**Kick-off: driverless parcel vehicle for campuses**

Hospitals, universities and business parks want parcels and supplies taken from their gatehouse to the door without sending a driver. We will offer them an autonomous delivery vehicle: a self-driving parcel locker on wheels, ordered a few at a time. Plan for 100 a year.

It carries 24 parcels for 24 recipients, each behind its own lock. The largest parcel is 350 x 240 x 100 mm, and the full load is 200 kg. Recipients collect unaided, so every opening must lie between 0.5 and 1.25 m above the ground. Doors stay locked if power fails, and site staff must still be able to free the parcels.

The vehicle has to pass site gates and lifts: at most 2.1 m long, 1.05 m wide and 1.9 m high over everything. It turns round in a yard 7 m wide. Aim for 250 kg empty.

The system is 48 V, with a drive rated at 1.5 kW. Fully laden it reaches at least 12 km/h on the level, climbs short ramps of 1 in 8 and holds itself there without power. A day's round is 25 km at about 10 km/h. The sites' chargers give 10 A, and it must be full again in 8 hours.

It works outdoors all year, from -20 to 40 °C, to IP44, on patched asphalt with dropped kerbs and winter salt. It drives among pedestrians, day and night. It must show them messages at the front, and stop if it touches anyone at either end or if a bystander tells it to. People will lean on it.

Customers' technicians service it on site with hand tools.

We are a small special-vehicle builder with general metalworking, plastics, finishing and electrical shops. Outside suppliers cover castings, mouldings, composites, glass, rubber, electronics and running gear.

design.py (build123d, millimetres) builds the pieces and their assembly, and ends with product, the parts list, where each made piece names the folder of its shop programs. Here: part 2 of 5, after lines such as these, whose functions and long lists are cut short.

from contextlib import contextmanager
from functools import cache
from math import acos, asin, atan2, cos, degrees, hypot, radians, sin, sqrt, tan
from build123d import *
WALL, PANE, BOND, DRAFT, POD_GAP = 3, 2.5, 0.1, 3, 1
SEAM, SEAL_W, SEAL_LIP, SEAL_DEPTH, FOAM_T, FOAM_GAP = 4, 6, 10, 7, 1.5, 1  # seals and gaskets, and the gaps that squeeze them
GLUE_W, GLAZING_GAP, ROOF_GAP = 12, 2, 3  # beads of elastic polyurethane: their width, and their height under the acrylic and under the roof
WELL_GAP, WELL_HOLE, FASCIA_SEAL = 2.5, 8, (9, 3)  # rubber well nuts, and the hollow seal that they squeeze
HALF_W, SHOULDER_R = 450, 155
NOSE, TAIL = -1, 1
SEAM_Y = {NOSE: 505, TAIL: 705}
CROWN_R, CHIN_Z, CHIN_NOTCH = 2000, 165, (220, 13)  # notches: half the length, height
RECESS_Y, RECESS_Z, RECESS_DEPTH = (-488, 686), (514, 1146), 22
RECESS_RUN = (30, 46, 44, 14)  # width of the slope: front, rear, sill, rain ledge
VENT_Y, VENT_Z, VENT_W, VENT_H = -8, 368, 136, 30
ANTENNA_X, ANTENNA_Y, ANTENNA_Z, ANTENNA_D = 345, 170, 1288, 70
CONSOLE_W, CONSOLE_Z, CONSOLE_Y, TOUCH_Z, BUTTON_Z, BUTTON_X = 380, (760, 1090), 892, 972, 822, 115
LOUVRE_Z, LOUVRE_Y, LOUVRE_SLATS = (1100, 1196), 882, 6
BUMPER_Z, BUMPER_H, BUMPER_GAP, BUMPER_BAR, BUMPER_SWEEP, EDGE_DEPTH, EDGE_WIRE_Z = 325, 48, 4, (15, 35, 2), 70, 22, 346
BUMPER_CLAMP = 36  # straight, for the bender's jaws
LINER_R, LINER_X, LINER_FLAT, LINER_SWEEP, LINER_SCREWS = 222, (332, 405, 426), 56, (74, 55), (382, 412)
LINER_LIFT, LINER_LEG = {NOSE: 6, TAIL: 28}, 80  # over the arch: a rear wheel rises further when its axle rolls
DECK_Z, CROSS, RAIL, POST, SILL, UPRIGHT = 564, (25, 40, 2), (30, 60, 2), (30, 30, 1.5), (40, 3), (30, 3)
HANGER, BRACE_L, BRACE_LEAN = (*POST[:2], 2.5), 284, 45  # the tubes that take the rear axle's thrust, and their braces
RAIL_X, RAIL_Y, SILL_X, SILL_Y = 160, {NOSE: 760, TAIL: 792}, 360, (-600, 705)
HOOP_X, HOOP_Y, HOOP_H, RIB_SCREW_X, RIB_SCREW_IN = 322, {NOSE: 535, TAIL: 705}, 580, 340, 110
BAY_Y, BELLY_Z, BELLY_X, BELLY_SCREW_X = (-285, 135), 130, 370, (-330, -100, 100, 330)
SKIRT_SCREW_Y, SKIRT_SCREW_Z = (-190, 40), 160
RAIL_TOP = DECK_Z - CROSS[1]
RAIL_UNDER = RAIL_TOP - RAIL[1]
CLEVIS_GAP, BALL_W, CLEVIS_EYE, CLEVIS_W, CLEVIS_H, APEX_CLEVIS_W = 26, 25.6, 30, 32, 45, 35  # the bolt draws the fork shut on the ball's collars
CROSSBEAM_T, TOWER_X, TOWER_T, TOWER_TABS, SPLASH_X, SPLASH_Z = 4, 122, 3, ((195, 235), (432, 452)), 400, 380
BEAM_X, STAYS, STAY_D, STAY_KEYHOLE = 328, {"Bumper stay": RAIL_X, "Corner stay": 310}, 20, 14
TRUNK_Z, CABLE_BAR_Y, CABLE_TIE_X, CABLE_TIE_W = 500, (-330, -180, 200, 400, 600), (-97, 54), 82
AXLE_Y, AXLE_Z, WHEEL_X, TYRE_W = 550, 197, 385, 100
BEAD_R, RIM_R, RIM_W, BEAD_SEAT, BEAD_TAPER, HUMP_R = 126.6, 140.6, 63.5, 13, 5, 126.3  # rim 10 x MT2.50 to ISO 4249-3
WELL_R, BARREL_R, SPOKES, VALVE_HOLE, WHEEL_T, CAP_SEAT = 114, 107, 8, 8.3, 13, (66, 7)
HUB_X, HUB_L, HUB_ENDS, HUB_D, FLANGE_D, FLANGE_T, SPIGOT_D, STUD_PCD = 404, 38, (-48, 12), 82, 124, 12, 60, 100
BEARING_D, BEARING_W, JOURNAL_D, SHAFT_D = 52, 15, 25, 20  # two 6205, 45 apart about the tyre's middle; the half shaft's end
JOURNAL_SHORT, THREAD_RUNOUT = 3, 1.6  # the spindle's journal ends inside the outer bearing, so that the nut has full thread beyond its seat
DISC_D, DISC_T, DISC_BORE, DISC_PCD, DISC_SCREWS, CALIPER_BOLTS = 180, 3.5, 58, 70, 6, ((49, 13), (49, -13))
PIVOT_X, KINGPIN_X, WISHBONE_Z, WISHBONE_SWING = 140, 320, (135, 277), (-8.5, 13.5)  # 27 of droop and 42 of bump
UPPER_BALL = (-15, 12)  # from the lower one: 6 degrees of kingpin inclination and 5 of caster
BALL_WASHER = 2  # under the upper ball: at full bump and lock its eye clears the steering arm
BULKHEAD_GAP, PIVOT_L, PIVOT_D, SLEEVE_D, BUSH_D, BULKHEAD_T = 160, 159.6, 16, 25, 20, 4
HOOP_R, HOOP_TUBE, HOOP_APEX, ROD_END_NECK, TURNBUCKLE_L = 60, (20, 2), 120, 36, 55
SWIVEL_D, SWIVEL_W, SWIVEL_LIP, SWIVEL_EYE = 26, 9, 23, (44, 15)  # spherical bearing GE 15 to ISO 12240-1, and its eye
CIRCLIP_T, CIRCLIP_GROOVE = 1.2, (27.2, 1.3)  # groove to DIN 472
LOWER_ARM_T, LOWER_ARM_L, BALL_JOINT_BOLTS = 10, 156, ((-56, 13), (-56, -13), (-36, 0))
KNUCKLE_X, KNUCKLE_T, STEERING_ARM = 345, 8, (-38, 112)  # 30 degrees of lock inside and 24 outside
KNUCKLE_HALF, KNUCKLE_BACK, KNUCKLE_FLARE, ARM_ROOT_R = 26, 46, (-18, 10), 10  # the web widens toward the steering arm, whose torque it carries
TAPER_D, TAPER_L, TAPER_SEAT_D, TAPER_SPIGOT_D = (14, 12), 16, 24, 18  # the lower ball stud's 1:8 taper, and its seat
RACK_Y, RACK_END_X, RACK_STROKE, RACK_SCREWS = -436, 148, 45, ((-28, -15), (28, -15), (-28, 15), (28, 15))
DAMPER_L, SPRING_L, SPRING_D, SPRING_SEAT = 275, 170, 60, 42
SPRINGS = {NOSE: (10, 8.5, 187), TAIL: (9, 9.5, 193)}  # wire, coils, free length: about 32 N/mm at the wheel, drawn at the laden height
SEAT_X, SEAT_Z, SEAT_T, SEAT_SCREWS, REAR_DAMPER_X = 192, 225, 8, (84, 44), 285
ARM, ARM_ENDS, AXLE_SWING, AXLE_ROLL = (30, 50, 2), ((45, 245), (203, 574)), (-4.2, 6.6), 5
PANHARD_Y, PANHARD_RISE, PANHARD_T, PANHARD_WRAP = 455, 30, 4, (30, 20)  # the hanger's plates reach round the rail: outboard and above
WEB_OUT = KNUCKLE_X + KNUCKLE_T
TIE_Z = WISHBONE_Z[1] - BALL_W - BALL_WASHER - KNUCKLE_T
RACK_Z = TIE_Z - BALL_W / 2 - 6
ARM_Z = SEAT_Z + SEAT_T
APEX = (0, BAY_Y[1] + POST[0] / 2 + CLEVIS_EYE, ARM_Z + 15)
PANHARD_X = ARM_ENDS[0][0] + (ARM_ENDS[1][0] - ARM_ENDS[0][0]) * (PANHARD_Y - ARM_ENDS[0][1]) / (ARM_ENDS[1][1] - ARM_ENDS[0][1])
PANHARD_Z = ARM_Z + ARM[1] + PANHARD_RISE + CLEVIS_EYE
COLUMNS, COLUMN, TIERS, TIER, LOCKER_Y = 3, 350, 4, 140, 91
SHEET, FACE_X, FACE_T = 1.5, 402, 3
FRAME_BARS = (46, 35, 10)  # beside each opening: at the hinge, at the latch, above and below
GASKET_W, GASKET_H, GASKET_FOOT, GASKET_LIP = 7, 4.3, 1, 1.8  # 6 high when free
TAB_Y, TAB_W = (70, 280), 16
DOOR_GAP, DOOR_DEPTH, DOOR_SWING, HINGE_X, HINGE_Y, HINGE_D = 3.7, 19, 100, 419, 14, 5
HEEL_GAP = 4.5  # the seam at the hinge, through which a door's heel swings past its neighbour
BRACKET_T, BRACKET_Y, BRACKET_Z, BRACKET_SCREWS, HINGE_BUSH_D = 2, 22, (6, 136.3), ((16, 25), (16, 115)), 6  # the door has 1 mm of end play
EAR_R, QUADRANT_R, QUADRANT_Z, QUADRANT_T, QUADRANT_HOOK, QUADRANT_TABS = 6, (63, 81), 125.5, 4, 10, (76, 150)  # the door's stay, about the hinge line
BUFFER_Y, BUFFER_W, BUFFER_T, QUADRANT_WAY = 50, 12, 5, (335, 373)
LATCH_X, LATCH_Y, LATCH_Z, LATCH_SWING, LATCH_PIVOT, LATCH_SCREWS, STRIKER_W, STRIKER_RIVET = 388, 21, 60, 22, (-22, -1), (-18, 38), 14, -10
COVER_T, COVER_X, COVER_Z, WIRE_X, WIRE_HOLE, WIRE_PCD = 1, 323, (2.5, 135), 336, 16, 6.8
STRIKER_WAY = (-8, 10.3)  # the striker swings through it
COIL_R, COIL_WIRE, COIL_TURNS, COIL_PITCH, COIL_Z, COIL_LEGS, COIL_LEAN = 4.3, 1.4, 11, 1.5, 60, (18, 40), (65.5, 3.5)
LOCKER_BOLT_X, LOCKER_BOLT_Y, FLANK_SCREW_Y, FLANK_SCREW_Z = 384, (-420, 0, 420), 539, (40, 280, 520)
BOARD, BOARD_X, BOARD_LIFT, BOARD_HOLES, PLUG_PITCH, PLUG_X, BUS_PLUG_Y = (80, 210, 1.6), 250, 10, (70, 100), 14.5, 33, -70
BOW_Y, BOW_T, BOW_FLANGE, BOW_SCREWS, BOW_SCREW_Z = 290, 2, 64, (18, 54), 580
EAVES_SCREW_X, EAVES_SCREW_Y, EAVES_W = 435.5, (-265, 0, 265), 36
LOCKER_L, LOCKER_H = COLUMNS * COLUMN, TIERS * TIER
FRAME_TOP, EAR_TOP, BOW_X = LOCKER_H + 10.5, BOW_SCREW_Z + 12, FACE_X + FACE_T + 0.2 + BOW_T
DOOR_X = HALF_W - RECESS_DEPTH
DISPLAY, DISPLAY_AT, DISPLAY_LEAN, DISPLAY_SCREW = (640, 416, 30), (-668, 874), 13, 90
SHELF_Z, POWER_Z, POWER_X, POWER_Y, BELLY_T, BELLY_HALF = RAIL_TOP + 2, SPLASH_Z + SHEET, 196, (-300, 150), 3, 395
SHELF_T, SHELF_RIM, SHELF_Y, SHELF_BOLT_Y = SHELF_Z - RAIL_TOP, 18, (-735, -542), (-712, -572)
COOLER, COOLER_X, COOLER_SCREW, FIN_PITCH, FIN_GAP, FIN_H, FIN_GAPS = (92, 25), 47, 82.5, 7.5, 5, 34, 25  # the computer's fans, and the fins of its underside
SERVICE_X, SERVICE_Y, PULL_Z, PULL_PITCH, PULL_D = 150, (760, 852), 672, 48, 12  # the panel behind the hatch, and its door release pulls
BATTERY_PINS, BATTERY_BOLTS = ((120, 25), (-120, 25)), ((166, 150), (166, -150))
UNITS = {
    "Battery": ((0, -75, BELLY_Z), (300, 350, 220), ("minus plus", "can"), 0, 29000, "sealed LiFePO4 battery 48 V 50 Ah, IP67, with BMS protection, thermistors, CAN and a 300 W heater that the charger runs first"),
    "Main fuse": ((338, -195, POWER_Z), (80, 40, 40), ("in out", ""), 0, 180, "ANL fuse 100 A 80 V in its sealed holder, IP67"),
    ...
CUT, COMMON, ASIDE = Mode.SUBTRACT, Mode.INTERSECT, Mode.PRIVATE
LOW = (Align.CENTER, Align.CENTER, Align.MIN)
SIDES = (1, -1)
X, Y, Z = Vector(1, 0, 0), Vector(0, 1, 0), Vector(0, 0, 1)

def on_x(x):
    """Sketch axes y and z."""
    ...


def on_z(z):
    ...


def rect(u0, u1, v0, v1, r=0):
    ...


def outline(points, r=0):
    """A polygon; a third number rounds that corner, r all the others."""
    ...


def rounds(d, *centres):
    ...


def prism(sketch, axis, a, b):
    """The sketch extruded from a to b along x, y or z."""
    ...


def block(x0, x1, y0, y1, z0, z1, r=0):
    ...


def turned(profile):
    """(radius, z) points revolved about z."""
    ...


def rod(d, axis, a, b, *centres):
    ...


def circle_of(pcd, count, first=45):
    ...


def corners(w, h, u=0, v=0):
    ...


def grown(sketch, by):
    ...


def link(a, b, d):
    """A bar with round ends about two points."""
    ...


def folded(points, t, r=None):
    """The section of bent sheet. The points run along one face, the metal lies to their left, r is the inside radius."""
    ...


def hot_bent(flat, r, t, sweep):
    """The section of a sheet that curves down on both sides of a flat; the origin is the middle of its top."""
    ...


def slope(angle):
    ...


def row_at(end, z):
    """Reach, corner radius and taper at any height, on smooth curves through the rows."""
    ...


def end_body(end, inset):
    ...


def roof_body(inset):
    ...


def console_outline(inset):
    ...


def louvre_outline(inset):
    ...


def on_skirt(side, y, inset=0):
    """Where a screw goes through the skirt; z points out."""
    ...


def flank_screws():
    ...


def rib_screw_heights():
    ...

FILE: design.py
def make_vent():
    """The slot in the skirt, with a duct for the fan of the battery bay. z points out from the skirt's inside."""
    with BuildPart() as p:
        add(block(-VENT_W / 2 - 8, VENT_W / 2 + 8, -26, 26, -20, -BOND, 6))
        add(block(0.4 - VENT_W / 2, VENT_W / 2 - 0.4, 0.4 - VENT_H / 2, VENT_H / 2 - 0.4, -BOND, WALL + 1, 9.6))
        add(block(6 - VENT_W / 2, VENT_W / 2 - 6, -16, 16, -17, -3, 4), mode=CUT)
        add([prism(link((10 - VENT_W / 2, v), (VENT_W / 2 - 10, v), 5), "z", -5, 10) for v in (-8, 0, 8)], mode=CUT)
        add([rod(46, "z", -21, -8), rod(2.3, "z", -21, -9, (20, 20), (-20, -20))], mode=CUT)
    return p.part


def make_antenna_base():
    with BuildPart() as p:
        add(turned([(28, -50), (ANTENNA_D / 2 + 5, -50), (ANTENNA_D / 2, 0), (22, 0), (22, -3), (28, -3)]))
        add(Pos(-ANTENNA_X, -ANTENNA_Y, BOND - ANTENNA_Z) * roof_body(0), mode=CUT)
    return p.part


def touch_screws():
    return corners(328, 150, 0, TOUCH_Z)


def touch_window():
    return rect(-147, 147, -83, 83, 3)


def make_screen_gasket():
    with BuildPart() as p:
        with BuildSketch():
            add(grown(touch_window(), 8))
            add(touch_window(), mode=CUT)
        extrude(amount=FOAM_T)
    return p.part


def make_console():
    """Carries touch screen, stop button, charging socket and speaker"""
    with BuildPart() as p:
        add(prism(console_outline(0), "y", 850, CONSOLE_Y))
        fillet(p.faces().sort_by(Axis.Y)[-1].edges(), 3)
        add([end_body(TAIL, -BOND), prism(console_outline(13), "y", 840, CONSOLE_Y - WALL)], mode=CUT, clean=False)
        add(rod(10, "y", CONSOLE_Y - 15 - FOAM_GAP, CONSOLE_Y - WALL, *touch_screws()))
        add([rod(3.3, "y", 800, CONSOLE_Y - WALL, *touch_screws()), prism(Pos(0, TOUCH_Z) * touch_window(), "y", 800, 900),
             rod(22.3, "y", 800, 900, (0, BUTTON_Z), (-BUTTON_X, BUTTON_Z)),
             rod(4, "y", 800, 900, *[(BUTTON_X + u, BUTTON_Z + v) for u, v in [(0, 0), *circle_of(18, 6), *circle_of(36, 12)]])], mode=CUT)
    return p.part


def make_tail_louvre():
    """The warm air of the nose passes over the locker and leaves here. The slats shed rain outward"""
    low, high = LOUVRE_Z[0] + GLUE_W, LOUVRE_Z[1] - GLUE_W
    with BuildPart(mode=ASIDE) as slats:
        for k in range(LOUVRE_SLATS):
            z = low + k * (high - low) / LOUVRE_SLATS
            add(prism(outline([(LOUVRE_Y, z), (LOUVRE_Y, z + 2.4), (LOUVRE_Y - 17, z + 14.4), (LOUVRE_Y - 17, z + 12)]), "x", -CONSOLE_W / 2, CONSOLE_W / 2))
        add([block(x - 1, x + 1, LOUVRE_Y - 17, LOUVRE_Y, low, high) for x in (-CONSOLE_W / 6, CONSOLE_W / 6)])
        add(prism(louvre_outline(GLUE_W + 1), "y", 840, LOUVRE_Y), mode=COMMON)
    with BuildPart() as p:
        add(prism(louvre_outline(0), "y", 840, LOUVRE_Y))
        fillet(p.faces().sort_by(Axis.Y)[-1].edges(), 3)
        add([end_body(TAIL, -BOND), prism(louvre_outline(GLUE_W + 1.5), "y", 830, 900)], mode=CUT, clean=False)
        add(slats.part, clean=False)
    return p.part


# ---------------------------------------------------------------- Bumpers and wheel liners
def bumper_plan(inner, outer):
    """A band round the nose's level section, between two distances from the skin; the skin's middle is the origin."""
    _, r, taper = row_at(NOSE, BUMPER_Z)
    swing = bumper_crown()
    knee = Vector((CROWN_R - r) * sin(swing), CROWN_R - (CROWN_R - r) * cos(swing))
    with BuildSketch(mode=ASIDE) as s:
        with BuildLine():
            arcs = [[knee + Vector(sin(a), -cos(a)) * (r + out) for a in (swing + radians(BUMPER_SWEEP) * t for t in (0, 0.5, 1))] for out in (inner, outer)]
            ThreePointArc(*arcs[0]), ThreePointArc(*arcs[1]), Line(arcs[0][2], arcs[1][2])
            mirror(about=Plane.YZ)
            for arc, out in zip(arcs, (inner, outer)):
                ThreePointArc(arc[0], (0, -out), (-arc[0].X, arc[0].Y))
        make_face()
    return s.sketch


def bumper_crown():
    """Half the angle of the crowned face at the bumper's height."""
    reach, r, taper = row_at(NOSE, BUMPER_Z)
    return asin((HALF_W * cos(radians(taper)) + (SEAM_Y[NOSE] - reach + CROWN_R) * sin(radians(taper)) - r) / (CROWN_R - r)) - radians(taper)


def bumper_path():
    """The middle of the bumper's tube: the arc across the face, and on the left the straight and the corner."""
    out = BUMPER_GAP + BUMPER_BAR[0] / 2
    half = degrees(bumper_crown() - BUMPER_CLAMP / (CROWN_R + out))
    with BuildLine(mode=ASIDE):
        face = CenterArc((0, CROWN_R), CROWN_R + out, -90 - half, 2 * half)
        straight = Line(face @ 1, face @ 1 + face % 1 * BUMPER_CLAMP)
        corner = JernArc(straight @ 1, straight % 1, row_at(NOSE, BUMPER_Z)[1] + out, BUMPER_SWEEP)
    return face, straight, corner


def make_bumper_bar():
    face, straight, corner = bumper_path()
    with BuildPart() as p:
        with BuildLine():
            add([straight, corner])
            mirror(about=Plane.YZ)
            add(face)
        with BuildSketch(Plane(corner @ 1, Z.cross(corner % 1), corner % 1)):
            add(box_section(BUMPER_BAR))
        sweep()
    return p.part


def make_contact_edge():
    """The rubber switching edge; its ends taper into the body's width."""
    seat = BUMPER_GAP + BUMPER_BAR[0]
    with BuildPart() as p:
        add(prism(bumper_plan(BUMPER_GAP, seat + EDGE_DEPTH), "z", -BUMPER_H / 2, BUMPER_H / 2))
        fillet([e for e in p.edges().filter_by(GeomType.CIRCLE) if e.radius % 100 > seat], 12)
        add(prism(bumper_plan(0, seat + 0.1), "z", -BUMPER_BAR[1] / 2 - 0.2, BUMPER_BAR[1] / 2 + 0.2), mode=CUT)
        add(block(-HALF_W - 8, HALF_W + 8, -100, 200, -50, 50), mode=COMMON)
    return p.part


def stay_length(x):
    return row_at(NOSE, BUMPER_Z)[0] - CROWN_R + sqrt((CROWN_R + BUMPER_GAP) ** 2 - x * x) - RAIL_Y[NOSE] - CROSSBEAM_T - CROSS[1] - 0.03


def stay_mitre(x):
    return degrees(asin(x / (CROWN_R + BUMPER_GAP)))


def stay(x):
    with BuildPart(mode=ASIDE) as p:
        Cylinder(STAY_D / 2, stay_length(x) + 5, align=LOW)
        split(bisect_by=Plane((0, 0, stay_length(x)), z_dir=(slope(stay_mitre(x)), 0, 1)), keep=Keep.BOTTOM)
        add(tapped(8, 16), mode=CUT)
    return p.part


def make_bumper_stay():
    return stay(STAYS["Bumper stay"])


def make_corner_stay():
    return stay(STAYS["Corner stay"])


def stay_holes():
    return [(side * x, BUMPER_Z) for x in STAYS.values() for side in SIDES]


def make_wheel_liner():
    with BuildPart() as p:
        add([prism(hot_bent(LINER_FLAT, LINER_R, 2, radians(sweep)), "x", *LINER_X[k : k + 2]) for k, sweep in enumerate(LINER_SWEEP)])
        add(rod(4.5, "z", -5, 5, *[(x, 0) for x in LINER_SCREWS]), mode=CUT)
    return p.part


# ---------------------------------------------------------------- Welded steel frame
PITCH = {3: 0.5, 4: 0.7, 5: 0.8, 6: 1, 8: 1.25, 10: 1.5, 12: 1.75, 16: 2}


def tap_drill(d):
    return round(d - PITCH[d] + 0.01, 1)


def tapped(d, depth):
    """A blind tapped hole up from z = 0, with the drill's run-out and point."""
    core, end = tap_drill(d) / 2, depth + 3 * PITCH[d]
    return turned([(0, 0), (d / 2, 0), (d / 2, depth), (core, depth), (core, end), (0, end + 0.6 * core)])


def box_section(section):
    w, h, wall = section
    with BuildSketch(mode=ASIDE) as s:
        RectangleRounded(w, h, 2 * wall)
        RectangleRounded(w - 2 * wall, h - 2 * wall, wall, mode=CUT)
    return s.sketch


def box_tube(section, length):
    return prism(box_section(section), "z", 0, length)


def angle_bar(section, length):
    w, t = section
    return prism(outline([(0, 0), (w, 0), (w, t), (t, t), (t, w), (0, w)]), "z", 0, length)


def make_main_rail():
    with BuildPart() as p:
        add(box_tube(RAIL, RAIL_Y[NOSE] + RAIL_Y[TAIL]))
        add(rod(11, "y", -RAIL[1], 0, *[(0, RAIL_Y[NOSE] + y) for y in SHELF_BOLT_Y]), mode=CUT)
    return p.part


def make_cross_member():
    return box_tube(CROSS, 2 * SILL_X)


def make_sill():
    """Drilled from both ends, so that it serves either side."""
    with BuildPart() as p:
        add(angle_bar(SILL, SILL_Y[1] - SILL_Y[0]))
        along = [LOCKER_Y + y - SILL_Y[0] for y in LOCKER_BOLT_Y]
        add(rod(9, "y", -1, 5, *[(LOCKER_BOLT_X - SILL_X, z) for a in along for z in (a, SILL_Y[1] - SILL_Y[0] - a)]), mode=CUT)
    return p.part


def make_upright():
    with BuildPart() as p:
        add(angle_bar(UPRIGHT, HOOP_H))
        add(rod(6.6, "y", -1, 5, *[(RIB_SCREW_X - HOOP_X, z - DECK_Z) for z in rib_screw_heights()]), mode=CUT)
    return p.part


def make_hoop_bar():
    return box_tube(POST, 2 * HOOP_X)


def make_bay_hanger():
    return box_tube(HANGER, RAIL_UNDER - BELLY_Z - POST[1])


def make_bay_beam():
    with BuildPart() as p:
        add(box_tube(POST, 2 * BELLY_X))
        add(rod(11, "y", -20, 0, *[(0, BELLY_X + x) for x in BELLY_SCREW_X]), mode=CUT)
    return p.part


def make_pivot_beam():
    return box_tube(HANGER, 2 * RAIL_X - HANGER[0])


def make_pivot_brace():
    """From an end of the pivot beam up to the rail: the leaning coil-overs and the drive both push the axle forward."""
    with BuildPart() as p:
        add(prism(box_section(POST), "z", -POST[0], BRACE_L + POST[0]))
        split(bisect_by=Plane((0, 0, 0), z_dir=(slope(BRACE_LEAN), 0, 1)), keep=Keep.TOP)
        split(bisect_by=Plane((0, 0, BRACE_L), z_dir=(-slope(90 - BRACE_LEAN), 0, 1)), keep=Keep.BOTTOM)
    return p.part


def make_panhard_hanger():
    """Two of these form the rod's fork. Welded round three sides of the right rail, they keep its section square. The origin is the eye."""
    half, under, eye = RAIL[0] / 2, RAIL_UNDER - PANHARD_Z, CLEVIS_W / 2
    back, top = -half - PANHARD_WRAP[0], under + RAIL[1] + PANHARD_WRAP[1]
    with BuildPart() as p:
        with BuildSketch():
            add(outline([(half, -eye, 12), (half, top, 4), (back, top, 20), (back, under, 60), (-eye, -eye, 12)]))
            add([rect(-half, RAIL[0], under, under + RAIL[1] + 0.5, 2), rounds(10.3)], mode=CUT)
        extrude(amount=PANHARD_T / 2, both=True)
    return p.part


def make_panhard_riser():
    return box_tube(POST, PANHARD_RISE)


def make_bulkhead():
    """Carries the wishbone pivots of both sides, and the rack."""
    edge, low, top = PIVOT_X + 22, WISHBONE_Z[0] - 22, RAIL_X + RAIL[0] / 2
    half = [(edge, low, 20), (edge, 380, 40), (top, RAIL_UNDER)]
    with BuildPart() as p:
        with BuildSketch():
            add(outline(half + [(-x, *rest) for x, *rest in half[::-1]]))
            add([rect(-115, 115, 305, 425, 25), rect(-100, 100, 145, 190, 20)], mode=CUT)
            add(rounds(10.3, *[(side * PIVOT_X, z) for side in SIDES for z in WISHBONE_Z]), mode=CUT)
            add(rounds(9, *[(x, RACK_Z + z) for x, z in RACK_SCREWS]), mode=CUT)
            add([rect(side * (TOWER_X - 0.5), side * (TOWER_X + TOWER_T + 0.5), z0 - 0.1, z1 + 0.1) for side in SIDES for z0, z1 in TOWER_TABS], mode=CUT)
        extrude(amount=BULKHEAD_T)
    return p.part


def make_tower_web():
    """Tabbed into the bulkheads: it sets their distance, and takes the braking force up to the rails."""
    with BuildPart() as p:
        with BuildSketch():
            add(rect(-BULKHEAD_GAP / 2, BULKHEAD_GAP / 2, WISHBONE_Z[0] - 20, RAIL_UNDER - 4))
            add([rect(-BULKHEAD_GAP / 2 - BULKHEAD_T, BULKHEAD_GAP / 2 + BULKHEAD_T, *tab) for tab in TOWER_TABS])
            add(rounds(80, *[(0, z) for z in (180, 288, 396)]), mode=CUT)
        extrude(amount=TOWER_T)
    return p.part


def make_splash_guard():
    """Keeps the wheels' spray and stones out of the battery bay."""
    return prism(folded([(12, SPLASH_Z), (0, SPLASH_Z), (0, BELLY_Z + 1)], 1), "x", -SPLASH_X, SPLASH_X)


def make_cable_bar():
    with BuildPart() as p:
        with BuildSketch():
            Rectangle(2 * RAIL_X - RAIL[0], 20)
            with Locations(*[(x + side * (CABLE_TIE_W / 2 + 0.5), 0) for x in CABLE_TIE_X for side in SIDES]):
                Rectangle(3, 6, mode=CUT)
        extrude(amount=2)
    return p.part


def make_crossbeam():
    """Closes the rails' ends and carries a bumper beam."""
    with BuildPart() as p:
        add(prism(folded([(-200, 50), (-200, -CROSSBEAM_T), (200, -CROSSBEAM_T), (200, 50)], CROSSBEAM_T), "z", BUMPER_Z - 20, RAIL_TOP))
        add([prism(rect(-125, 125, 345, 495, 25), "y", -5, 5), rod(STAY_KEYHOLE, "y", -5, 5, (RAIL_X, BUMPER_Z), (-RAIL_X, BUMPER_Z))], mode=CUT)
    return p.part


def make_bumper_beam():
    """Backs the bumper out to its corners. The stays' screws go in through its rear wall."""
    spots = [(0, BEAM_X + x) for x, _ in stay_holes()]
    with BuildPart() as p:
        add(box_tube(CROSS, 2 * BEAM_X))
        add([rod(9, "y", 0, 30, *spots), rod(STAY_KEYHOLE, "y", -30, 0, *spots)], mode=CUT)
    return p.part


def clevis(width):
    with BuildPart(mode=ASIDE) as p:
        add(block(-CLEVIS_W / 2, CLEVIS_W / 2, -width / 2, width / 2, 0, CLEVIS_H))
        add([block(-20, 20, -CLEVIS_GAP / 2, CLEVIS_GAP / 2, (width - CLEVIS_GAP) / 2, 50), rod(10.2, "y", -20, 20, (0, CLEVIS_EYE))], mode=CUT)
    return p.part


def make_clevis():
    return clevis(CLEVIS_W)


def make_apex_clevis():
    """The only fork that is loaded along its bolt."""
    return clevis(APEX_CLEVIS_W)


def make_liner_bracket():
    x = SILL_X + SILL[1]
    with BuildPart() as p:
        add(prism(folded([(x, LINER_LEG), (x, 0), (LINER_SCREWS[1] + 10, 0)], 2), "y", -20, 20))
        add(rod(3.4, "z", -1, 5, *[(u, 0) for u in LINER_SCREWS]), mode=CUT)
    return p.part


def unit_screws(name):
    l, w, _ = UNITS[name][1]
    return [] if name == "Battery" else corners(min(l - 40, 210), w - 40) if min(l, w) > 100 else corners(l - 24, w - 24)[::3]


def units_on(level, end=0):
    """The electric units at one height, in the nose or tail if an end is given."""
    return sorted((x, y, name) for name, ((x, y, z), *_) in UNITS.items() if z == level and y * end >= 0)


def unit_holes(level, end=0):
    return rod(5.5, "z", level - 5, level + 1, *[(x + u, y + v) for x, y, name in units_on(level, end) for u, v in unit_screws(name)])


def make_power_shelf():
    """Lies on the splash guards, over the battery's way out. Main fuse and contactor are in reach with the left flank off.
    Its rims keep it from ringing with the wheels."""
    rim = SPLASH_Z + SHELF_RIM
    with BuildPart() as p:
        add(prism(folded([(POWER_X, rim), (POWER_X, SPLASH_Z), (SPLASH_X, SPLASH_Z), (SPLASH_X, rim)], SHEET), "y", *POWER_Y))
        fillet(p.edges().filter_by(Axis.X).group_by(Axis.Z)[-1], 6)
        add(unit_holes(POWER_Z), mode=CUT)
    return p.part


def shelf_bolts():
    return [(side * RAIL_X, y) for side in SIDES for y in SHELF_BOLT_Y]


def coolers():
    return [(side * COOLER_X, UNITS["Computer"][0][1]) for side in SIDES]


def cooler_screws():
    return [screw for middle in coolers() for screw in corners(COOLER_SCREW, COOLER_SCREW, *middle)[::3]]


def make_computer_shelf():
    """A tray that comes out through the nose with its units and fans, after four bolts.
    The fans blow 80 m3/h of outside air through 0.25 m2 of fins: with the case that is 8 W/K, so the computer runs 17 K over the day's heat."""
    (a, b), rim = SHELF_Y, RAIL_TOP + SHELF_RIM
    with BuildPart() as p:
        add(prism(folded([(a, rim), (a, RAIL_TOP), (b, RAIL_TOP), (b, rim)], SHELF_T), "x", -265, 265))
        add(unit_holes(SHELF_Z, NOSE), mode=CUT)
        add([rod(d, "z", RAIL_TOP, SHELF_Z, *spots) for d, spots in ((9, shelf_bolts()), (COOLER[0] - 4, coolers()), (4.5, cooler_screws()))], mode=CUT)
    return p.part


def pull_x(side, column):
    """The pulls of each side lie in the order of its columns, the foremost in the middle."""
    return side * PULL_PITCH * (0.5 + (column if side > 0 else COLUMNS - 1 - column))


def pulls():
    return [(pull_x(side, k), PULL_Z) for side in SIDES for k in range(COLUMNS)]


def make_service_panel():
    """Behind the tail's hatch: isolator and fuses stand on its foot, and their leads pass under the release pulls."""
    a, b = SERVICE_Y
    with BuildPart() as p:
        add(prism(folded([(a, PULL_Z + 20), (a, RAIL_TOP), (b, RAIL_TOP)], SHELF_T), "x", -SERVICE_X, SERVICE_X))
        fillet(p.edges().filter_by(Axis.Y).group_by(Axis.Z)[-1] + p.edges().filter_by(Axis.Z).group_by(Axis.Y)[-1], 8)
        add([unit_holes(SHELF_Z, TAIL), prism(rect(-90, 90, 592, 648, 10), "y", a, a + SHELF_T), rod(PULL_D + 0.5, "y", a, a + SHELF_T, *pulls())], mode=CUT)
    return p.part


def battery_bolts():
    return [(x, UNITS["Battery"][0][1] + y) for x, y in BATTERY_BOLTS]


def make_belly_plate():
    """Floor of the battery bay."""
    with BuildPart() as p:
        add(block(-BELLY_HALF, BELLY_HALF, BAY_Y[0] - 15, BAY_Y[1] + 15, BELLY_Z - BELLY_T, BELLY_Z, 6))
        add([unit_holes(BELLY_Z), rod(9, "z", 100, 140, *[(x, y) for x in BELLY_SCREW_X for y in BAY_Y]), rod(10.5, "z", 100, 140, *battery_bolts())], mode=CUT)
    return p.part


def make_battery_stop():
    """Takes the two pins on the battery's far side; the origin is the battery's."""
    x = -UNITS["Battery"][1][0] / 2
    with BuildPart() as p:
        add(prism(folded([(x - 30, 0), (x, 0), (x, 42)], BELLY_T), "y", -145, 145))
        add(rod(12.5, "x", x - 5, x, *BATTERY_PINS), mode=CUT)
    return p.part


def make_skirt_rail():
    """Holds a skirt, and is bolted under the belly plate's edge. With the left one off, the battery slides out. The origin is halfway along."""
    seat, middle, half = on_skirt(1, 0, WALL + 0.45), sum(BAY_Y) / 2, (BAY_Y[1] - BAY_Y[0]) / 2
    up = Vector(-seat.z_dir.Z, 0, seat.z_dir.X)
    tip, heel = seat.origin + up * 12, seat.origin - up * ((seat.origin.Z - BELLY_Z + 2 * BELLY_T) / up.Z)
    with BuildPart() as p:
        add(prism(folded([(BELLY_SCREW_X[-1] - 15, heel.Z), (heel.X, heel.Z), (tip.X, tip.Z)], BELLY_T, 4), "y", -half - 15, half + 15))
        add(block(0, BELLY_HALF - 15, 15 - half, half - 15, 100, 140, 8), mode=CUT)
        add([rod(9, "z", 100, 140, *[(BELLY_SCREW_X[-1], side * half) for side in SIDES]), *[on_skirt(1, y - middle) * rod(3.5, "z", -10, 0) for y in SKIRT_SCREW_Y]], mode=CUT)
    return p.part


def display_plane():
    return Plane((0, *DISPLAY_AT), (1, 0, 0), (0, -cos(radians(DISPLAY_LEAN)), sin(radians(DISPLAY_LEAN))))


def on_display(up, out):
    return tuple(display_plane().from_local_coords((0, up, out)))[1:]


def make_display_arm():
    back, z = 22 - HOOP_Y[NOSE], DISPLAY_AT[1]
    with BuildPart() as p:
        with BuildSketch():
            plate = outline([on_display(-DISPLAY_SCREW - 15, -4), (back, z - 80), (back, z + 80), on_display(DISPLAY_SCREW + 15, -4)], 6)
            add(plate)
            add([rounds(5.5, *[on_display(side * DISPLAY_SCREW, -15) for side in SIDES]), rounds(70, (back - 75, z))], mode=CUT)
        extrude(amount=2)
    return p.part


# ---------------------------------------------------------------- Suspension and steering
def make_wishbone_hoop():
    d, wall = HOOP_TUBE
    with BuildPart() as p:
        with BuildLine():
            bend = ThreePointArc((HOOP_APEX - HOOP_R, -HOOP_R), (HOOP_APEX, 0), (HOOP_APEX - HOOP_R, HOOP_R))
            Line((8, -HOOP_R), bend @ 0), Line(bend @ 1, (8, HOOP_R))
        with BuildSketch(on_x(8)):
            add(rounds(d, (-HOOP_R, 0)))
            add(rounds(d - 2 * wall, (-HOOP_R, 0)), mode=CUT)
        sweep()
        add(rod(SLEEVE_D, "y", -100, 100), mode=CUT)
    return p.part


def make_pivot_sleeve():
    half = PIVOT_L / 2 - 3
    return turned([(BUSH_D / 2, -half), (SLEEVE_D / 2, -half), (SLEEVE_D / 2, half), (BUSH_D / 2, half)])


def bush_profile():
    """Pressed into the sleeve, which is reamed in line after welding, it keeps 0.1 of play on the pin."""
    bore = (PIVOT_D + 0.04) / 2
    return [(bore, -25), (BUSH_D / 2 - 0.5, -25), (BUSH_D / 2 + 0.02, -24), (BUSH_D / 2 + 0.02, 0), (SLEEVE_D / 2, 0), (SLEEVE_D / 2, 2.8), (bore, 2.8)]


def make_pivot_bush():
    return turned(bush_profile())


def make_pivot_pin():
    with BuildPart() as p:
        Cylinder(PIVOT_D / 2 - 0.05, PIVOT_L)
        chamfer(p.edges().filter_by(GeomType.CIRCLE), 1)
        add([Plane((0, 0, -side * PIVOT_L / 2), z_dir=(0, 0, side)) * tapped(10, 20) for side in SIDES], mode=CUT)
    return p.part


def swivel_eye(plan):
    """A plate with the bored seat of a spherical bearing at its origin: a lip on one side, and on the other a circlip's groove, which bears 11 kN."""
    r, top = SWIVEL_D / 2, SWIVEL_EYE[1] / 2
    with BuildPart(mode=ASIDE) as p:
        extrude(plan, top, both=True)
        add([rod(SWIVEL_LIP, "z", -top, top), turned([(0, -SWIVEL_W / 2), (r, -SWIVEL_W / 2), (r, top - 0.5), (r + 0.5, top), (0, top)])], mode=CUT)
        add(rod(CIRCLIP_GROOVE[0], "z", SWIVEL_W / 2, SWIVEL_W / 2 + CIRCLIP_GROOVE[1]), mode=CUT)
    return p.part


def hoop_to_ball():
    """From the centre of the left hoop's bend to the upper ball."""
    return Vector(KINGPIN_X - PIVOT_X - HOOP_APEX + HOOP_R, 0) + Vector(UPPER_BALL)


def make_wishbone_eye():
    """Saddles the hoop's bend."""
    reach, r = hoop_to_ball().length, SWIVEL_EYE[0] / 2
    with BuildSketch() as plan:
        add(outline([(-60, -r), (r, -r, r - 1), (r, r, r - 1), (-60, r)]))
        add(rounds(2 * HOOP_R + HOOP_TUBE[0], (-reach, 0)), mode=CUT)
        fillet(plan.vertices().group_by(Axis.X)[0], 1.5)
    return swivel_eye(plan.sketch)


def make_lower_arm():
    """Carries the coil-over; the origin is the middle of the pivot."""
    root = SLEEVE_D / 2
    with BuildPart() as p:
        with BuildSketch():
            add(outline([(root, -70), (LOWER_ARM_L, -22, 8), (LOWER_ARM_L, 22, 8), (root, 70)]))
            add([outline([(32, -40), (62, -30), (62, 30), (32, 40)], 8), rounds(8.5, *[(KINGPIN_X - PIVOT_X + x, y) for x, y in BALL_JOINT_BOLTS])], mode=CUT)
        extrude(amount=LOWER_ARM_T / 2, both=True)
    return p.part


def knuckle_holes():
    """For the taper seat, the upper ball and the tie rod: x, y, the outside of their flange, and the diameter."""
    low, high = WISHBONE_Z[0] + BALL_W / 2 - AXLE_Z, WISHBONE_Z[1] - BALL_W / 2 - BALL_WASHER - AXLE_Z
    return (0, 0, low, TAPER_SPIGOT_D), (*UPPER_BALL, high, 10.2), (*STEERING_ARM, high, 10.2)


def knuckle():
    """The origin is on the spindle's axis, over the lower ball."""
    web, ((_, _, low, _), _, (x, y, high, _)), tip = WEB_OUT - KINGPIN_X, knuckle_holes(), UPPER_BALL[0] - 14
    section, root = folded([(-18, low), (web, low), (web, high), (tip, high)], KNUCKLE_T, 15), 9.5
    with BuildPart(mode=ASIDE) as flare:
        add(prism(outline([(0, low), (KNUCKLE_HALF, low), (KNUCKLE_HALF, KNUCKLE_FLARE[0], 20), (KNUCKLE_BACK, KNUCKLE_FLARE[1], 20), (KNUCKLE_BACK, high), (0, high)]), "x", root, web))
        add(prism(section, "y", 0, KNUCKLE_BACK), mode=COMMON)
    with BuildPart(mode=ASIDE) as p:
        add(prism(section, "y", -KNUCKLE_HALF, KNUCKLE_HALF))
        fillet([edge for edge in p.edges().filter_by(Axis.Z) if edge.center().X < 0], 12)
        add(flare.part)
        arm = [(tip, 0), (root, 0), (root, KNUCKLE_BACK), (2, KNUCKLE_BACK, ARM_ROOT_R), (x + 11, y + 14, 12), (x - 15, y + 14, 12), (-24, 45, 30), (tip, 16, 12)]
        add(prism(outline(arm), "z", high - KNUCKLE_T, high))
        add(prism(rect(-62, 0, -24, 24, 10), "x", web - KNUCKLE_T, web))
        add([rod(d, "z", 0, z, (u, v)) for u, v, z, d in knuckle_holes()] + [rod(JOURNAL_D, "x", 0, 50), rod(9, "x", 0, 50, *[(-u, v) for u, v in CALIPER_BOLTS])], mode=CUT)
    return p.part


def make_left_knuckle():
    return knuckle()


def make_right_knuckle():
    return mirror(knuckle(), Plane.YZ)

def taper_seat_profile():
    """From the underside of the knuckle's flange: the spigot, and the collar with a bevel for its weld."""
    spigot, r = TAPER_SPIGOT_D / 2 - 0.02, TAPER_SEAT_D / 2
    return [(spigot - 0.5, 0), (spigot, 0.5), (spigot, KNUCKLE_T), (r - 2, KNUCKLE_T), (r, KNUCKLE_T + 2), (r, TAPER_L)]


def make_taper_seat():
    """Welded into the knuckle from both sides; the taper is cut afterwards."""
    return turned([(TAPER_D[0] / 2, 0), *taper_seat_profile(), (TAPER_D[1] / 2, TAPER_L)])


def tie_rod_ends(side):
    return Vector(side * RACK_END_X, RACK_Y, TIE_Z), Vector(side * (KINGPIN_X + STEERING_ARM[0]), STEERING_ARM[1] - AXLE_Y, TIE_Z)


def make_tie_rod():
    """A turnbuckle nut: turning it sets the toe."""
    return nut(12, 18, TURNBUCKLE_L)


def make_panhard_rod():
    """The origin is the eye of its first rod end."""
    far = PANHARD_X + RAIL_X - ROD_END_NECK
    with BuildPart() as p:
        add(rod(18, "z", ROD_END_NECK, far))
        add([Pos(0, 0, ROD_END_NECK) * tapped(12, 25), Plane((0, 0, far), z_dir=(0, 0, -1)) * tapped(12, 25)], mode=CUT)
    return p.part


def make_trailing_arm():
    """Runs on over the axle, so that the seat under it is not bent."""
    return box_tube(ARM, (Vector(ARM_ENDS[1]) - Vector(ARM_ENDS[0])).length)


def make_axle_seat():
    with BuildPart() as p:
        with BuildSketch():
            add(rect(-56, REAR_DAMPER_X - SEAT_X + 22, -35, 35, 8))
            add(rounds(9, *corners(*SEAT_SCREWS)), mode=CUT)
        extrude(amount=SEAT_T / 2, both=True)
    return p.part


def make_apex_plate():
    y = APEX[1] + ROD_END_NECK
    return prism(outline([(-50, y), (50, y), (115, y + 80), (-115, y + 80)], 8), "z", 0, SEAT_T)


def make_apex_eye():
    """Its tongue stands on the apex plate."""
    half = APEX[2] - ARM_Z
    with BuildSketch() as plan:
        Circle(SWIVEL_EYE[0] / 2)
        add(outline([(0, -half), (110, -half), (110, 5 - half), (45, half), (0, half)]))
    return swivel_eye(plan.sketch)


def coil(end):
    """A road spring; its coils are drawn as a tube"""
    return turned([(r, z) for r, z in ((SPRING_D / 2 - SPRINGS[end][0], 0), (SPRING_D / 2, 0), (SPRING_D / 2, SPRING_L), (SPRING_D / 2 - SPRINGS[end][0], SPRING_L))])


def make_front_spring():
    return coil(NOSE)


def make_rear_spring():
    return coil(TAIL)


# ---------------------------------------------------------------- Wheel ends: z points outward from the wheel's mounting face
def spindle_profile():
    """Its tail fits the knuckle's reamed hole, and its collar squares it for welding."""
    r, web, (back, front) = JOURNAL_D / 2, WEB_OUT - HUB_X, HUB_ENDS
    tail, shoulder = web - KNUCKLE_T - 4, front - JOURNAL_SHORT
    return [(0, tail), (r - 0.5, tail), (r - 0.015, tail + 0.5), (r - 0.015, web), (16, web), (16, back), (r, back), (r, shoulder - 0.5), (r - 0.5, shoulder), (10, shoulder),
            (10, front + 11), (9, front + 12), (0, front + 12)]


def make_spindle():
    return turned(spindle_profile())


def hub_outside():
    pilot, (back, front) = DISC_BORE / 2 - 0.1, HUB_ENDS
    return [(pilot - 0.5, back), (pilot, back + 0.5), (pilot, -HUB_L), (HUB_D / 2 - 0.5, -HUB_L), (HUB_D / 2, 0.5 - HUB_L), (HUB_D / 2, -FLANGE_T),
            (FLANGE_D / 2, -FLANGE_T), (FLANGE_D / 2, -0.5), (FLANGE_D / 2 - 0.5, 0), (SPIGOT_D / 2 - 0.05, 0), (SPIGOT_D / 2 - 0.05, front - 1), (SPIGOT_D / 2 - 1, front)]


def disc_screws():
    return circle_of(DISC_PCD, DISC_SCREWS, 0)


def hub(bore):
    with BuildPart(mode=ASIDE) as p:
        add(turned(hub_outside() + bore))
        add([rod(10, "z", -FLANGE_T, 0, *circle_of(STUD_PCD, 4)), *[Pos(x, y, -HUB_L) * tapped(6, 14) for x, y in disc_screws()]], mode=CUT)
    return p.part


def front_hub_bore():
    r, (back, front) = BEARING_D / 2 - 0.012, HUB_ENDS  # 52 N7
    return [(r + 0.5, front), (r, front - 0.5), (r, front - BEARING_W), (r - 3, front - BEARING_W), (r - 3, back + BEARING_W), (r, back + BEARING_W), (r, back + 0.5), (r + 0.5, back)]


def make_front_hub():
    return hub(front_hub_bore())


def rear_hub_bore():
    r, (back, front) = SHAFT_D / 2, HUB_ENDS
    return [(BEARING_D / 2, front), (BEARING_D / 2, 0), (r, 0), (r, back + 0.5), (r + 0.5, back)]


def make_rear_hub():
    with BuildPart() as p:
        add(hub(rear_hub_bore()))
        add(block(0, SHAFT_D / 2 + 2.8, -3, 3, HUB_ENDS[0], 0), mode=CUT)  # DIN 6885 keyway
    return p.part


def make_bearing_spacer():
    return ring(JOURNAL_D + 0.5, 31, 0, HUB_ENDS[1] - HUB_ENDS[0] - 2 * BEARING_W)


def make_brake_disc():
    with BuildPart() as p:
        with BuildSketch():
            Circle(DISC_D / 2)
            add([rounds(DISC_BORE), rounds(6.4, *disc_screws()), rounds(24, *circle_of(STUD_PCD + 4, DISC_SCREWS, 30)), rounds(6, *circle_of(DISC_D - 24, 12))], mode=CUT)
        extrude(amount=DISC_T)
    return p.part


def rim_bed():
    """The tyre's side of the rim, from the inner flange to the outer: lip, heel, tapered bead seat, hump and well."""
    half, toe = RIM_W / 2, BEAD_R - BEAD_SEAT * slope(BEAD_TAPER)
    side = [(RIM_R, half, 4), (BEAD_R, half, 2.5), (toe, half - BEAD_SEAT, 2.5), (HUMP_R, half - BEAD_SEAT - 2, 2.5), (HUMP_R, half - BEAD_SEAT - 4.5, 2.5), (WELL_R, 8.5, 3)]
    return [(r, WHEEL_X - HUB_X - way * z, corner) for way in SIDES for r, z, corner in side[::way]]


def rim_inside():
    """From the mounting face to the inner flange."""
    z = WHEEL_X - HUB_X
    return [(SPIGOT_D / 2, 0), (BARREL_R, 0), (BARREL_R, z - 11), (BEAD_R - 6, z - 19), (BEAD_R - 6, z - RIM_W / 2 - 2), (BEAD_R - 3, z - RIM_W / 2 - 5), (RIM_R, z - RIM_W / 2 - 5)]


def rim_face():
    """From the outer flange to the centre bore."""
    z = WHEEL_X - HUB_X + RIM_W / 2 + 5
    return [(RIM_R, z), (BEAD_R - 3, z), (BEAD_R - 7, WHEEL_T), (CAP_SEAT[0] / 2, WHEEL_T), (CAP_SEAT[0] / 2, CAP_SEAT[1]), (SPIGOT_D / 2, CAP_SEAT[1])]


def wheel_window():
    """The opening between two spokes, about the x axis."""
    with BuildSketch(mode=ASIDE) as s:
        Circle(BARREL_R - 1.5)
        Circle(43, mode=CUT)
        for side in SIDES:
            Rectangle(260, 13, rotation=side * 180 / SPOKES, mode=CUT)
        add(rounds(27, circle_of(STUD_PCD, 1, 180 / SPOKES)[0]), mode=CUT)
        add(s.faces().sort_by_distance((80, 0, 0))[0], mode=Mode.REPLACE)
        fillet(s.vertices(), 4)
    return s.sketch


def wheel_windows(z0, z1):
    """All the openings, with a draft that widens them toward the outside."""
    with BuildPart(mode=ASIDE) as one:
        loft([on_z(z) * grown(wheel_window(), (z - 6) * slope(DRAFT)) for z in (z0, z1)], ruled=True)
    pair = [Rot(0, 0, 45 - 180 / SPOKES) * one.part, Rot(0, 0, 45 + 180 / SPOKES) * one.part.mirror(Plane.XZ)]
    return [Rot(0, 0, 90 * k) * window for k in range(4) for window in pair]


def on_well(r):
    """The valve's place, behind the middle of a window; z points away from the hub."""
    x, y = circle_of(2 * r, 1, 180 / SPOKES)[0]
    return Plane((x, y, WHEEL_X - HUB_X), (-y, x, 0), (x, y, 0))


def make_wheel():
    with BuildPart() as p:
        add(turned(rim_inside() + rim_bed() + rim_face()))
        add([*wheel_windows(-6, 24), rod(10.5, "z", -5, 20, *circle_of(STUD_PCD, 4)), on_well(WELL_R) * rod(VALVE_HOLE, "z", -10, 1)], mode=CUT)
    return p.part


def cap_profiles():
    r, low, bore = CAP_SEAT[0] / 2, CAP_SEAT[1] + 0.5, SPIGOT_D / 2 + 0.5
    return [(r - 0.5, low), (r + 0.045, low + 0.8), (r + 0.045, WHEEL_T), (36, WHEEL_T), (36, 17), (26, 27), (20, 29), (0, 29)], [(0, 26), (20, 26), (bore, 17), (bore, low)]


def make_hub_cap():
    outer, inner = cap_profiles()
    return turned(outer + inner)


def make_tyre():
    """Drawn solid, without its air space"""
    z, half = WHEEL_X - HUB_X, TYRE_W / 2
    with BuildPart() as p:
        with BuildSketch(Plane.XZ):
            with BuildLine():
                grip, seat = BEAD_R - 0.3, RIM_W / 2 - BEAD_SEAT
                bead = [(RIM_R + 1, RIM_W / 2), (grip + 3, RIM_W / 2), (grip - 3 * slope(BEAD_TAPER), RIM_W / 2 - 3), (grip - BEAD_SEAT * slope(BEAD_TAPER), seat), (grip + 4, seat)]
                Polyline(*[(r, z + side * out) for side in SIDES for r, out in bead[::side]])
                for side in SIDES:
                    ThreePointArc((RIM_R + 1, z + side * RIM_W / 2), (165, z + side * (half - 2)), (AXLE_Z - 10, z + side * 36))
                ThreePointArc((AXLE_Z - 10, z - 36), (AXLE_Z, z), (AXLE_Z - 10, z + 36))
            make_face()
            add([rect(AXLE_Z - 6, AXLE_Z + 1, z + side * 11, z + side * 15) for side in SIDES], mode=CUT)
        revolve(axis=Axis.Z)
        add([Rot(0, 0, 15 * k + 4 * side) * block(AXLE_Z - 11, AXLE_Z, -2, 2, z + side * 22, z + side * half) for k in range(24) for side in SIDES], mode=CUT)
    return p.part


# ---------------------------------------------------------------- Locker, about the middle of its floor; the right side is the left one turned round
def column_y(k):
    return k * COLUMN - LOCKER_L / 2


def deck_tabs(y):
    """They set a deck's height in the face frame, and are plug welded there."""
    return [rect(FACE_X - 1, FACE_X + FACE_T, y + v - TAB_W / 2, y + v + TAB_W / 2) for v in TAB_Y]


def both_sides(sketches):
    return [*sketches, *[Rot(0, 0, 180) * s for s in sketches]]


def locker_deck(holes):
    with BuildPart(mode=ASIDE) as p:
        with BuildSketch():
            Rectangle(2 * FACE_X, LOCKER_L + 44)
            add(both_sides([tab for k in range(COLUMNS) for tab in deck_tabs(column_y(k))]))
            add(both_sides(holes), mode=CUT)
        extrude(amount=SHEET)
    return p.part


def board_holes():
    return [(side * BOARD_HOLES[0] / 2, k * BOARD_HOLES[1]) for side in SIDES for k in (-1, 0, 1)]


def plug_y(n):
    """Along the lock board: six latch sockets on each side of its middle screw."""
    return (n - 5.5) * PLUG_PITCH + (6 if n > 5 else -6)


def make_locker_floor():
    return locker_deck([rounds(10.5, *[(LOCKER_BOLT_X, y) for y in LOCKER_BOLT_Y])])


def make_locker_top():
    return locker_deck([rounds(WIRE_HOLE, *[(WIRE_X, column_y(k + 1) - LATCH_Y) for k in range(COLUMNS)]), rounds(4.2, *[(BOARD_X + x, y) for x, y in board_holes()])])


def make_centre_wall():
    return block(-LOCKER_L / 2 - 22, LOCKER_L / 2 + 22, SHEET, LOCKER_H, -SHEET / 2, SHEET / 2)


def make_end_wall():
    return prism(folded([(18, LOCKER_H), (-SHEET / 2, LOCKER_H), (-SHEET / 2, SHEET), (18, SHEET)], SHEET), "x", SHEET / 2, FACE_X)


def quadrant_way(z, margin=0):
    """With the door shut, the hook of its stay lies behind the next column's latch cover. z: the height of the door's tier."""
    return rect(QUADRANT_WAY[0] - margin, QUADRANT_WAY[1] + margin, z + QUADRANT_Z - 1.5 - margin, z + QUADRANT_Z + QUADRANT_T + 2 + margin, 1.5)


def make_divider():
    with BuildPart() as p:
        add(make_end_wall())
        add([prism(quadrant_way(j * TIER), "y", -SHEET, SHEET) for j in range(TIERS)], mode=CUT)
    return p.part


def make_stay_pocket():
    """Takes the hook of a door stay outside the first column. The origin is the divider's."""
    with BuildPart() as p:
        add([prism(quadrant_way(0, 8), "y", -SHEET / 2, -2.5), prism(quadrant_way(0, 1.5), "y", -SHEET / 2, -38)])
        add(Pos(12, 0, 0) * p.part)
        add([Pos(x, 0, 0) * prism(quadrant_way(0), "y", 0, -36.5) for x in (0, 12)], mode=CUT)
    return p.part


def make_shelf():
    a, b = SHEET / 2, COLUMN - SHEET / 2
    with BuildPart() as p:
        add(prism(folded([(b, -13), (b, SHEET), (a, SHEET), (a, -13)], SHEET), "x", SHEET / 2, FACE_X))
        add([prism(tab, "z", 0, SHEET) for tab in deck_tabs(0)])
        add([rod(WIRE_HOLE, "z", -1, 5, (WIRE_X, COLUMN - LATCH_Y)), prism(quadrant_way(-TIER), "y", 0, COLUMN)], mode=CUT)
    return p.part


def cells():
    return [(column_y(k), j * TIER) for k in range(COLUMNS) for j in range(TIERS)]


def parcel_opening():
    """About the corner of its cell. The step at the top carries the buffer of the door's stay."""
    y0, y1, z0, z1 = FRAME_BARS[0], COLUMN - FRAME_BARS[1], SHEET / 2 + FRAME_BARS[2], SHEET / 2 + TIER - FRAME_BARS[2]
    y, z = HINGE_Y + BUFFER_Y + BUFFER_W / 2 + 1, QUADRANT_Z - 1
    return outline([(y0, z0), (y1, z0), (y1, z1), (y, z1, 2), (y, z, 2), (y0, z)], 5)


def latch_holes(y, z):
    """The striker's way and the two screws, about the top of the striker's blade."""
    return [rect(y + STRIKER_WAY[0], y + STRIKER_WAY[1], z - 4, z + 2), rounds(3.4, *[(y, z + v) for v in LATCH_SCREWS])]


def hinge_screws():
    return [(y + HINGE_Y + u, z + v) for y, z in cells() for u, v in BRACKET_SCREWS]


def bow_screws():
    return [(side * (BOW_Y + y), BOW_SCREW_Z) for side in SIDES for y in BOW_SCREWS]


def make_face_frame():
    holes = [hole for y, z in cells() for hole in latch_holes(y + COLUMN - LATCH_Y, z + LATCH_Z)]
    holes += [rect(column_y(k) + y - TAB_W / 2 - 0.2, column_y(k) + y + TAB_W / 2 + 0.2, j * TIER - 0.4, j * TIER + SHEET + 0.4) for k in range(COLUMNS) for j in range(TIERS + 1) for y in TAB_Y]
    holes += [rounds(5.4, *hinge_screws()), rounds(6.4, *flank_screws()), rounds(8.7, *bow_screws())]
    ears = [(side * (BOW_Y + 6), side * (BOW_Y + BOW_FLANGE + 2)) for side in SIDES] + [(y - EAVES_W / 2 - 3, y + EAVES_W / 2 + 3) for y in EAVES_SCREW_Y]
    with BuildPart() as p:
        with BuildSketch():
            add([rect(-LOCKER_L / 2 - 25, LOCKER_L / 2 + 25, -9, FRAME_TOP, 3), *[rect(*ear, LOCKER_H, EAR_TOP, 5) for ear in ears]])
            add([Pos(*cell) * parcel_opening() for cell in cells()] + holes, mode=CUT)
        extrude(amount=FACE_T)
    return p.part


def on_ledge(inset):
    """The middle of the left rain ledge's underside; z points out and down."""
    run = RECESS_RUN[3]
    out = Vector(run, 0, -RECESS_DEPTH).normalized()
    return Plane(Vector(EAVES_SCREW_X, 0, RECESS_Z[1] - (HALF_W - EAVES_SCREW_X) * run / RECESS_DEPTH) - out * inset, (0, 1, 0), out)


def make_eaves_bracket():
    """Spot welded to an ear of the face frame. Its screw draws the flank up against the eaves seal."""
    seat, x = on_ledge(WALL + WELL_GAP), FACE_X + FACE_T
    tip, heel = seat.origin + seat.y_dir * 8, seat.origin + seat.y_dir * ((x - seat.origin.X) / seat.y_dir.X)
    with BuildPart() as p:
        add(prism(folded([(x, DECK_Z + EAR_TOP), (x, heel.Z), (tip.X, tip.Z)], BRACKET_T), "y", -EAVES_W / 2, EAVES_W / 2))
        add(seat * rod(WELL_HOLE, "z", -BRACKET_T - 1, 1), mode=CUT)
    return p.part


def make_door_gasket():
    """A V section round the opening and the latch's screws, drawn as it sits; the origin is the cell's corner.
    The door bends its lip by 2 mm with 0.02 N/mm at most: 17 N in all, 10 N at the latch. The door can go 2 mm further in than the hook needs."""
    def edge(out):
        return rect(FRAME_BARS[0] - out, COLUMN - LATCH_Y + STRIKER_WAY[1] + out, SHEET / 2 + FRAME_BARS[2] - out, SHEET / 2 + TIER - FRAME_BARS[2] + out)
    with BuildPart() as p:
        for out, foot, mode in ((GASKET_LIP, GASKET_W, Mode.ADD), (0, 0, CUT)):
            extrude(edge(foot), GASKET_FOOT, mode=mode)
            loft([on_z(GASKET_FOOT) * edge(out), on_z(GASKET_H) * edge(out + GASKET_W - GASKET_LIP)], ruled=True, mode=mode)
    return p.part


def make_door():
    """A shallow pan; the origin is on the hinge line, at its underside."""
    face, a, b, h = DOOR_X - HINGE_X, HEEL_GAP - DOOR_GAP / 2 - HINGE_Y, COLUMN - DOOR_GAP / 2 - HINGE_Y, TIER - DOOR_GAP
    back = face - DOOR_DEPTH + SHEET
    with BuildPart() as p:
        add(prism(folded([(back, 0), (face, 0), (face, h), (back, h)], SHEET), "y", a, b - 2 * SHEET - 1))
        fillet(p.edges().filter_by(Axis.Z).group_by(Axis.X)[0].group_by(Axis.Y)[0], 9)
        add(prism(folded([(face, b - 20), (face, b), (back, b)], SHEET), "z", 2 * SHEET + 1, h - 2 * SHEET - 1))
        add(rod(HINGE_BUSH_D, "z", -1, TIER), mode=CUT)
    return p.part


def make_door_back():
    """Closes the pan, and lies on the gasket all round."""
    y, z, low = COLUMN - LATCH_Y - HINGE_Y, LATCH_Z - SHEET - 1, QUADRANT_Z - SHEET - 1
    with BuildPart() as p:
        with BuildSketch():
            add(rect(BRACKET_Y + 1, COLUMN - DOOR_GAP / 2 - HINGE_Y, 0, TIER - DOOR_GAP, 2))
            add([rect(y - STRIKER_W / 2 - 0.2, y + STRIKER_W / 2 + 0.2, z - 4, z + 0.2), rounds(3.1, (y, z + STRIKER_RIVET))], mode=CUT)
            add([rect(u - TAB_W / 2 - 0.1, u + TAB_W / 2 + 0.1, low - 0.1, low + QUADRANT_T + 0.1) for u in QUADRANT_TABS], mode=CUT)
        extrude(amount=SHEET)
    return p.part


def make_door_stay():
    """A quadrant about the hinge line, tabbed and welded into the door's back. Its hook meets a buffer behind the face frame:
    50 N at the door's tip gives 340 N there, 85 MPa in the quadrant, 120 in the frame, 140 in the door's back and 23 in the hinge's bushes."""
    back, face, end = DOOR_X - DOOR_DEPTH - HINGE_X, FACE_X - BUFFER_T - HINGE_X, QUADRANT_TABS[1] + TAB_W
    (inner, outer), shut = QUADRANT_R, Rot(0, 0, DOOR_SWING)
    with BuildPart() as p:
        with BuildSketch() as plan:
            Circle(outer)
            Circle(inner, mode=CUT)
            add([rect(back, 100, -100, 100), shut * rect(-100, face - QUADRANT_HOOK, 0, 100)], mode=CUT)
            add(shut * rect(face - QUADRANT_HOOK, face, BUFFER_Y - BUFFER_W / 2, inner + 5, 1))
            add(outline([(back, inner + 5), (back, end), (back - 4, end, 2), (back - 22, inner + 5)]))
            for corner, radius in (((face, inner), 2), ((face - QUADRANT_HOOK, outer), 8)):
                fillet(plan.vertices().sort_by_distance((shut * Pos(*corner)).position)[0], radius)
            add([rect(back, back + SHEET, y - TAB_W / 2, y + TAB_W / 2) for y in QUADRANT_TABS])
        extrude(amount=QUADRANT_T)
    return p.part


def make_stay_buffer():
    return prism(rect(-BUFFER_W / 2, BUFFER_W / 2, 0, BUFFER_W), "x", -BUFFER_T, 0)


def make_striker():
    """Hooked through the door's back from inside. The origin is the edge that the latch catches, on the blade's top."""
    inside = DOOR_X - DOOR_DEPTH + SHEET + 2 - LATCH_X
    with BuildPart() as p:
        add(prism(folded([(inside, -18), (inside, 0), (-8, 0)], 2), "y", -STRIKER_W / 2, STRIKER_W / 2))
        fillet(p.edges().filter_by(Axis.Z).group_by(Axis.X)[0], 3)
        add([block(0, 11, -4, 4, -5, 5, 0.8), rod(3.1, "x", 0, 30, (0, STRIKER_RIVET))], mode=CUT)
    return p.part


def make_latch_cover():
    """Shuts latch, wires and release cord off from the parcel. The origin is in the locker's middle plane, in line with the striker's middle."""
    y = LATCH_Y - FRAME_BARS[1]
    with BuildPart() as p:
        add(prism(folded([(COVER_X, LATCH_Y - 3), (COVER_X, y), (FACE_X, y), (FACE_X, LATCH_Y - 3)], COVER_T), "z", *COVER_Z))
        add([prism(hole, "x", FACE_X - 5, FACE_X) for hole in latch_holes(0, LATCH_Z)], mode=CUT)
    return p.part


def make_hinge_bracket():
    """The origin is on the hinge line. It is cut back behind the pin, so that the door's heel never meets it."""
    back, tip, (low, high) = FACE_X + FACE_T - HINGE_X, EAR_R, BRACKET_Z
    with BuildPart() as p:
        add(prism(folded([(tip, high), (back, high), (back, low), (tip, low)], BRACKET_T), "y", -tip, BRACKET_Y))
        fillet(p.edges().filter_by(Axis.Z).group_by(Axis.X)[-1], 5.5)
        add(prism(outline([(back, -tip), (-1, -tip), (-7, -2), (back, -2)]), "z", 0, TIER), mode=CUT)
        add([rod(HINGE_D + 0.2, "z", 0, TIER), rod(4.5, "x", back, 0, *BRACKET_SCREWS)], mode=CUT)
    return p.part


def make_hinge_bush():
    r = HINGE_BUSH_D / 2
    return turned([(HINGE_D / 2 + 0.04, -SHEET), (r - 0.2, -SHEET), (r + 0.04, -1), (r + 0.04, 0), (5, 0), (5, 1), (HINGE_D / 2 + 0.04, 1)])


def make_push_nut():
    return turned([(HINGE_D / 2 - 0.02, 0.9), (3.6, 0), (5.75, 0), (5.75, 0.3), (3.7, 0.3), (HINGE_D / 2 - 0.02, 1.3)])


def make_hinge_rod():
    r, head = HINGE_D / 2, SHEET + 1.1 + TIER - DOOR_GAP
    return turned([(0, 0.4), (r - 0.5, 0.4), (r, 0.9), (r, head), (4, head), (4, head + 1), (0, head + 1)])


def coil_sweep():
    return 360 * COIL_TURNS + 90 + COIL_LEAN[0] - COIL_LEAN[1]


def coil_legs():
    """Where each leg leaves the coil, and which way it points: one bears on the hinge bracket, the other on the door."""
    first, last = Rot(0, 0, -COIL_LEAN[0]), Pos(0, 0, COIL_PITCH * coil_sweep() / 360) * Rot(0, 0, -COIL_LEAN[1])
    return Plane(first * Location(Plane((0, -COIL_R, 0), z_dir=-X))), Plane(last * Location(Plane((COIL_R, 0, 0), z_dir=Y)))


def make_door_spring():
    """Torsion spring; its coils are drawn as a ring"""
    r = COIL_WIRE / 2 + 0.05
    with BuildPart() as p:
        add(ring(2 * COIL_R - COIL_WIRE, 2 * (COIL_R + r), -r, coil_legs()[1].origin.Z + r))
        add([leg * rod(COIL_WIRE, "z", 0.3, length) for leg, length in zip(coil_legs(), COIL_LEGS)])
    return p.part
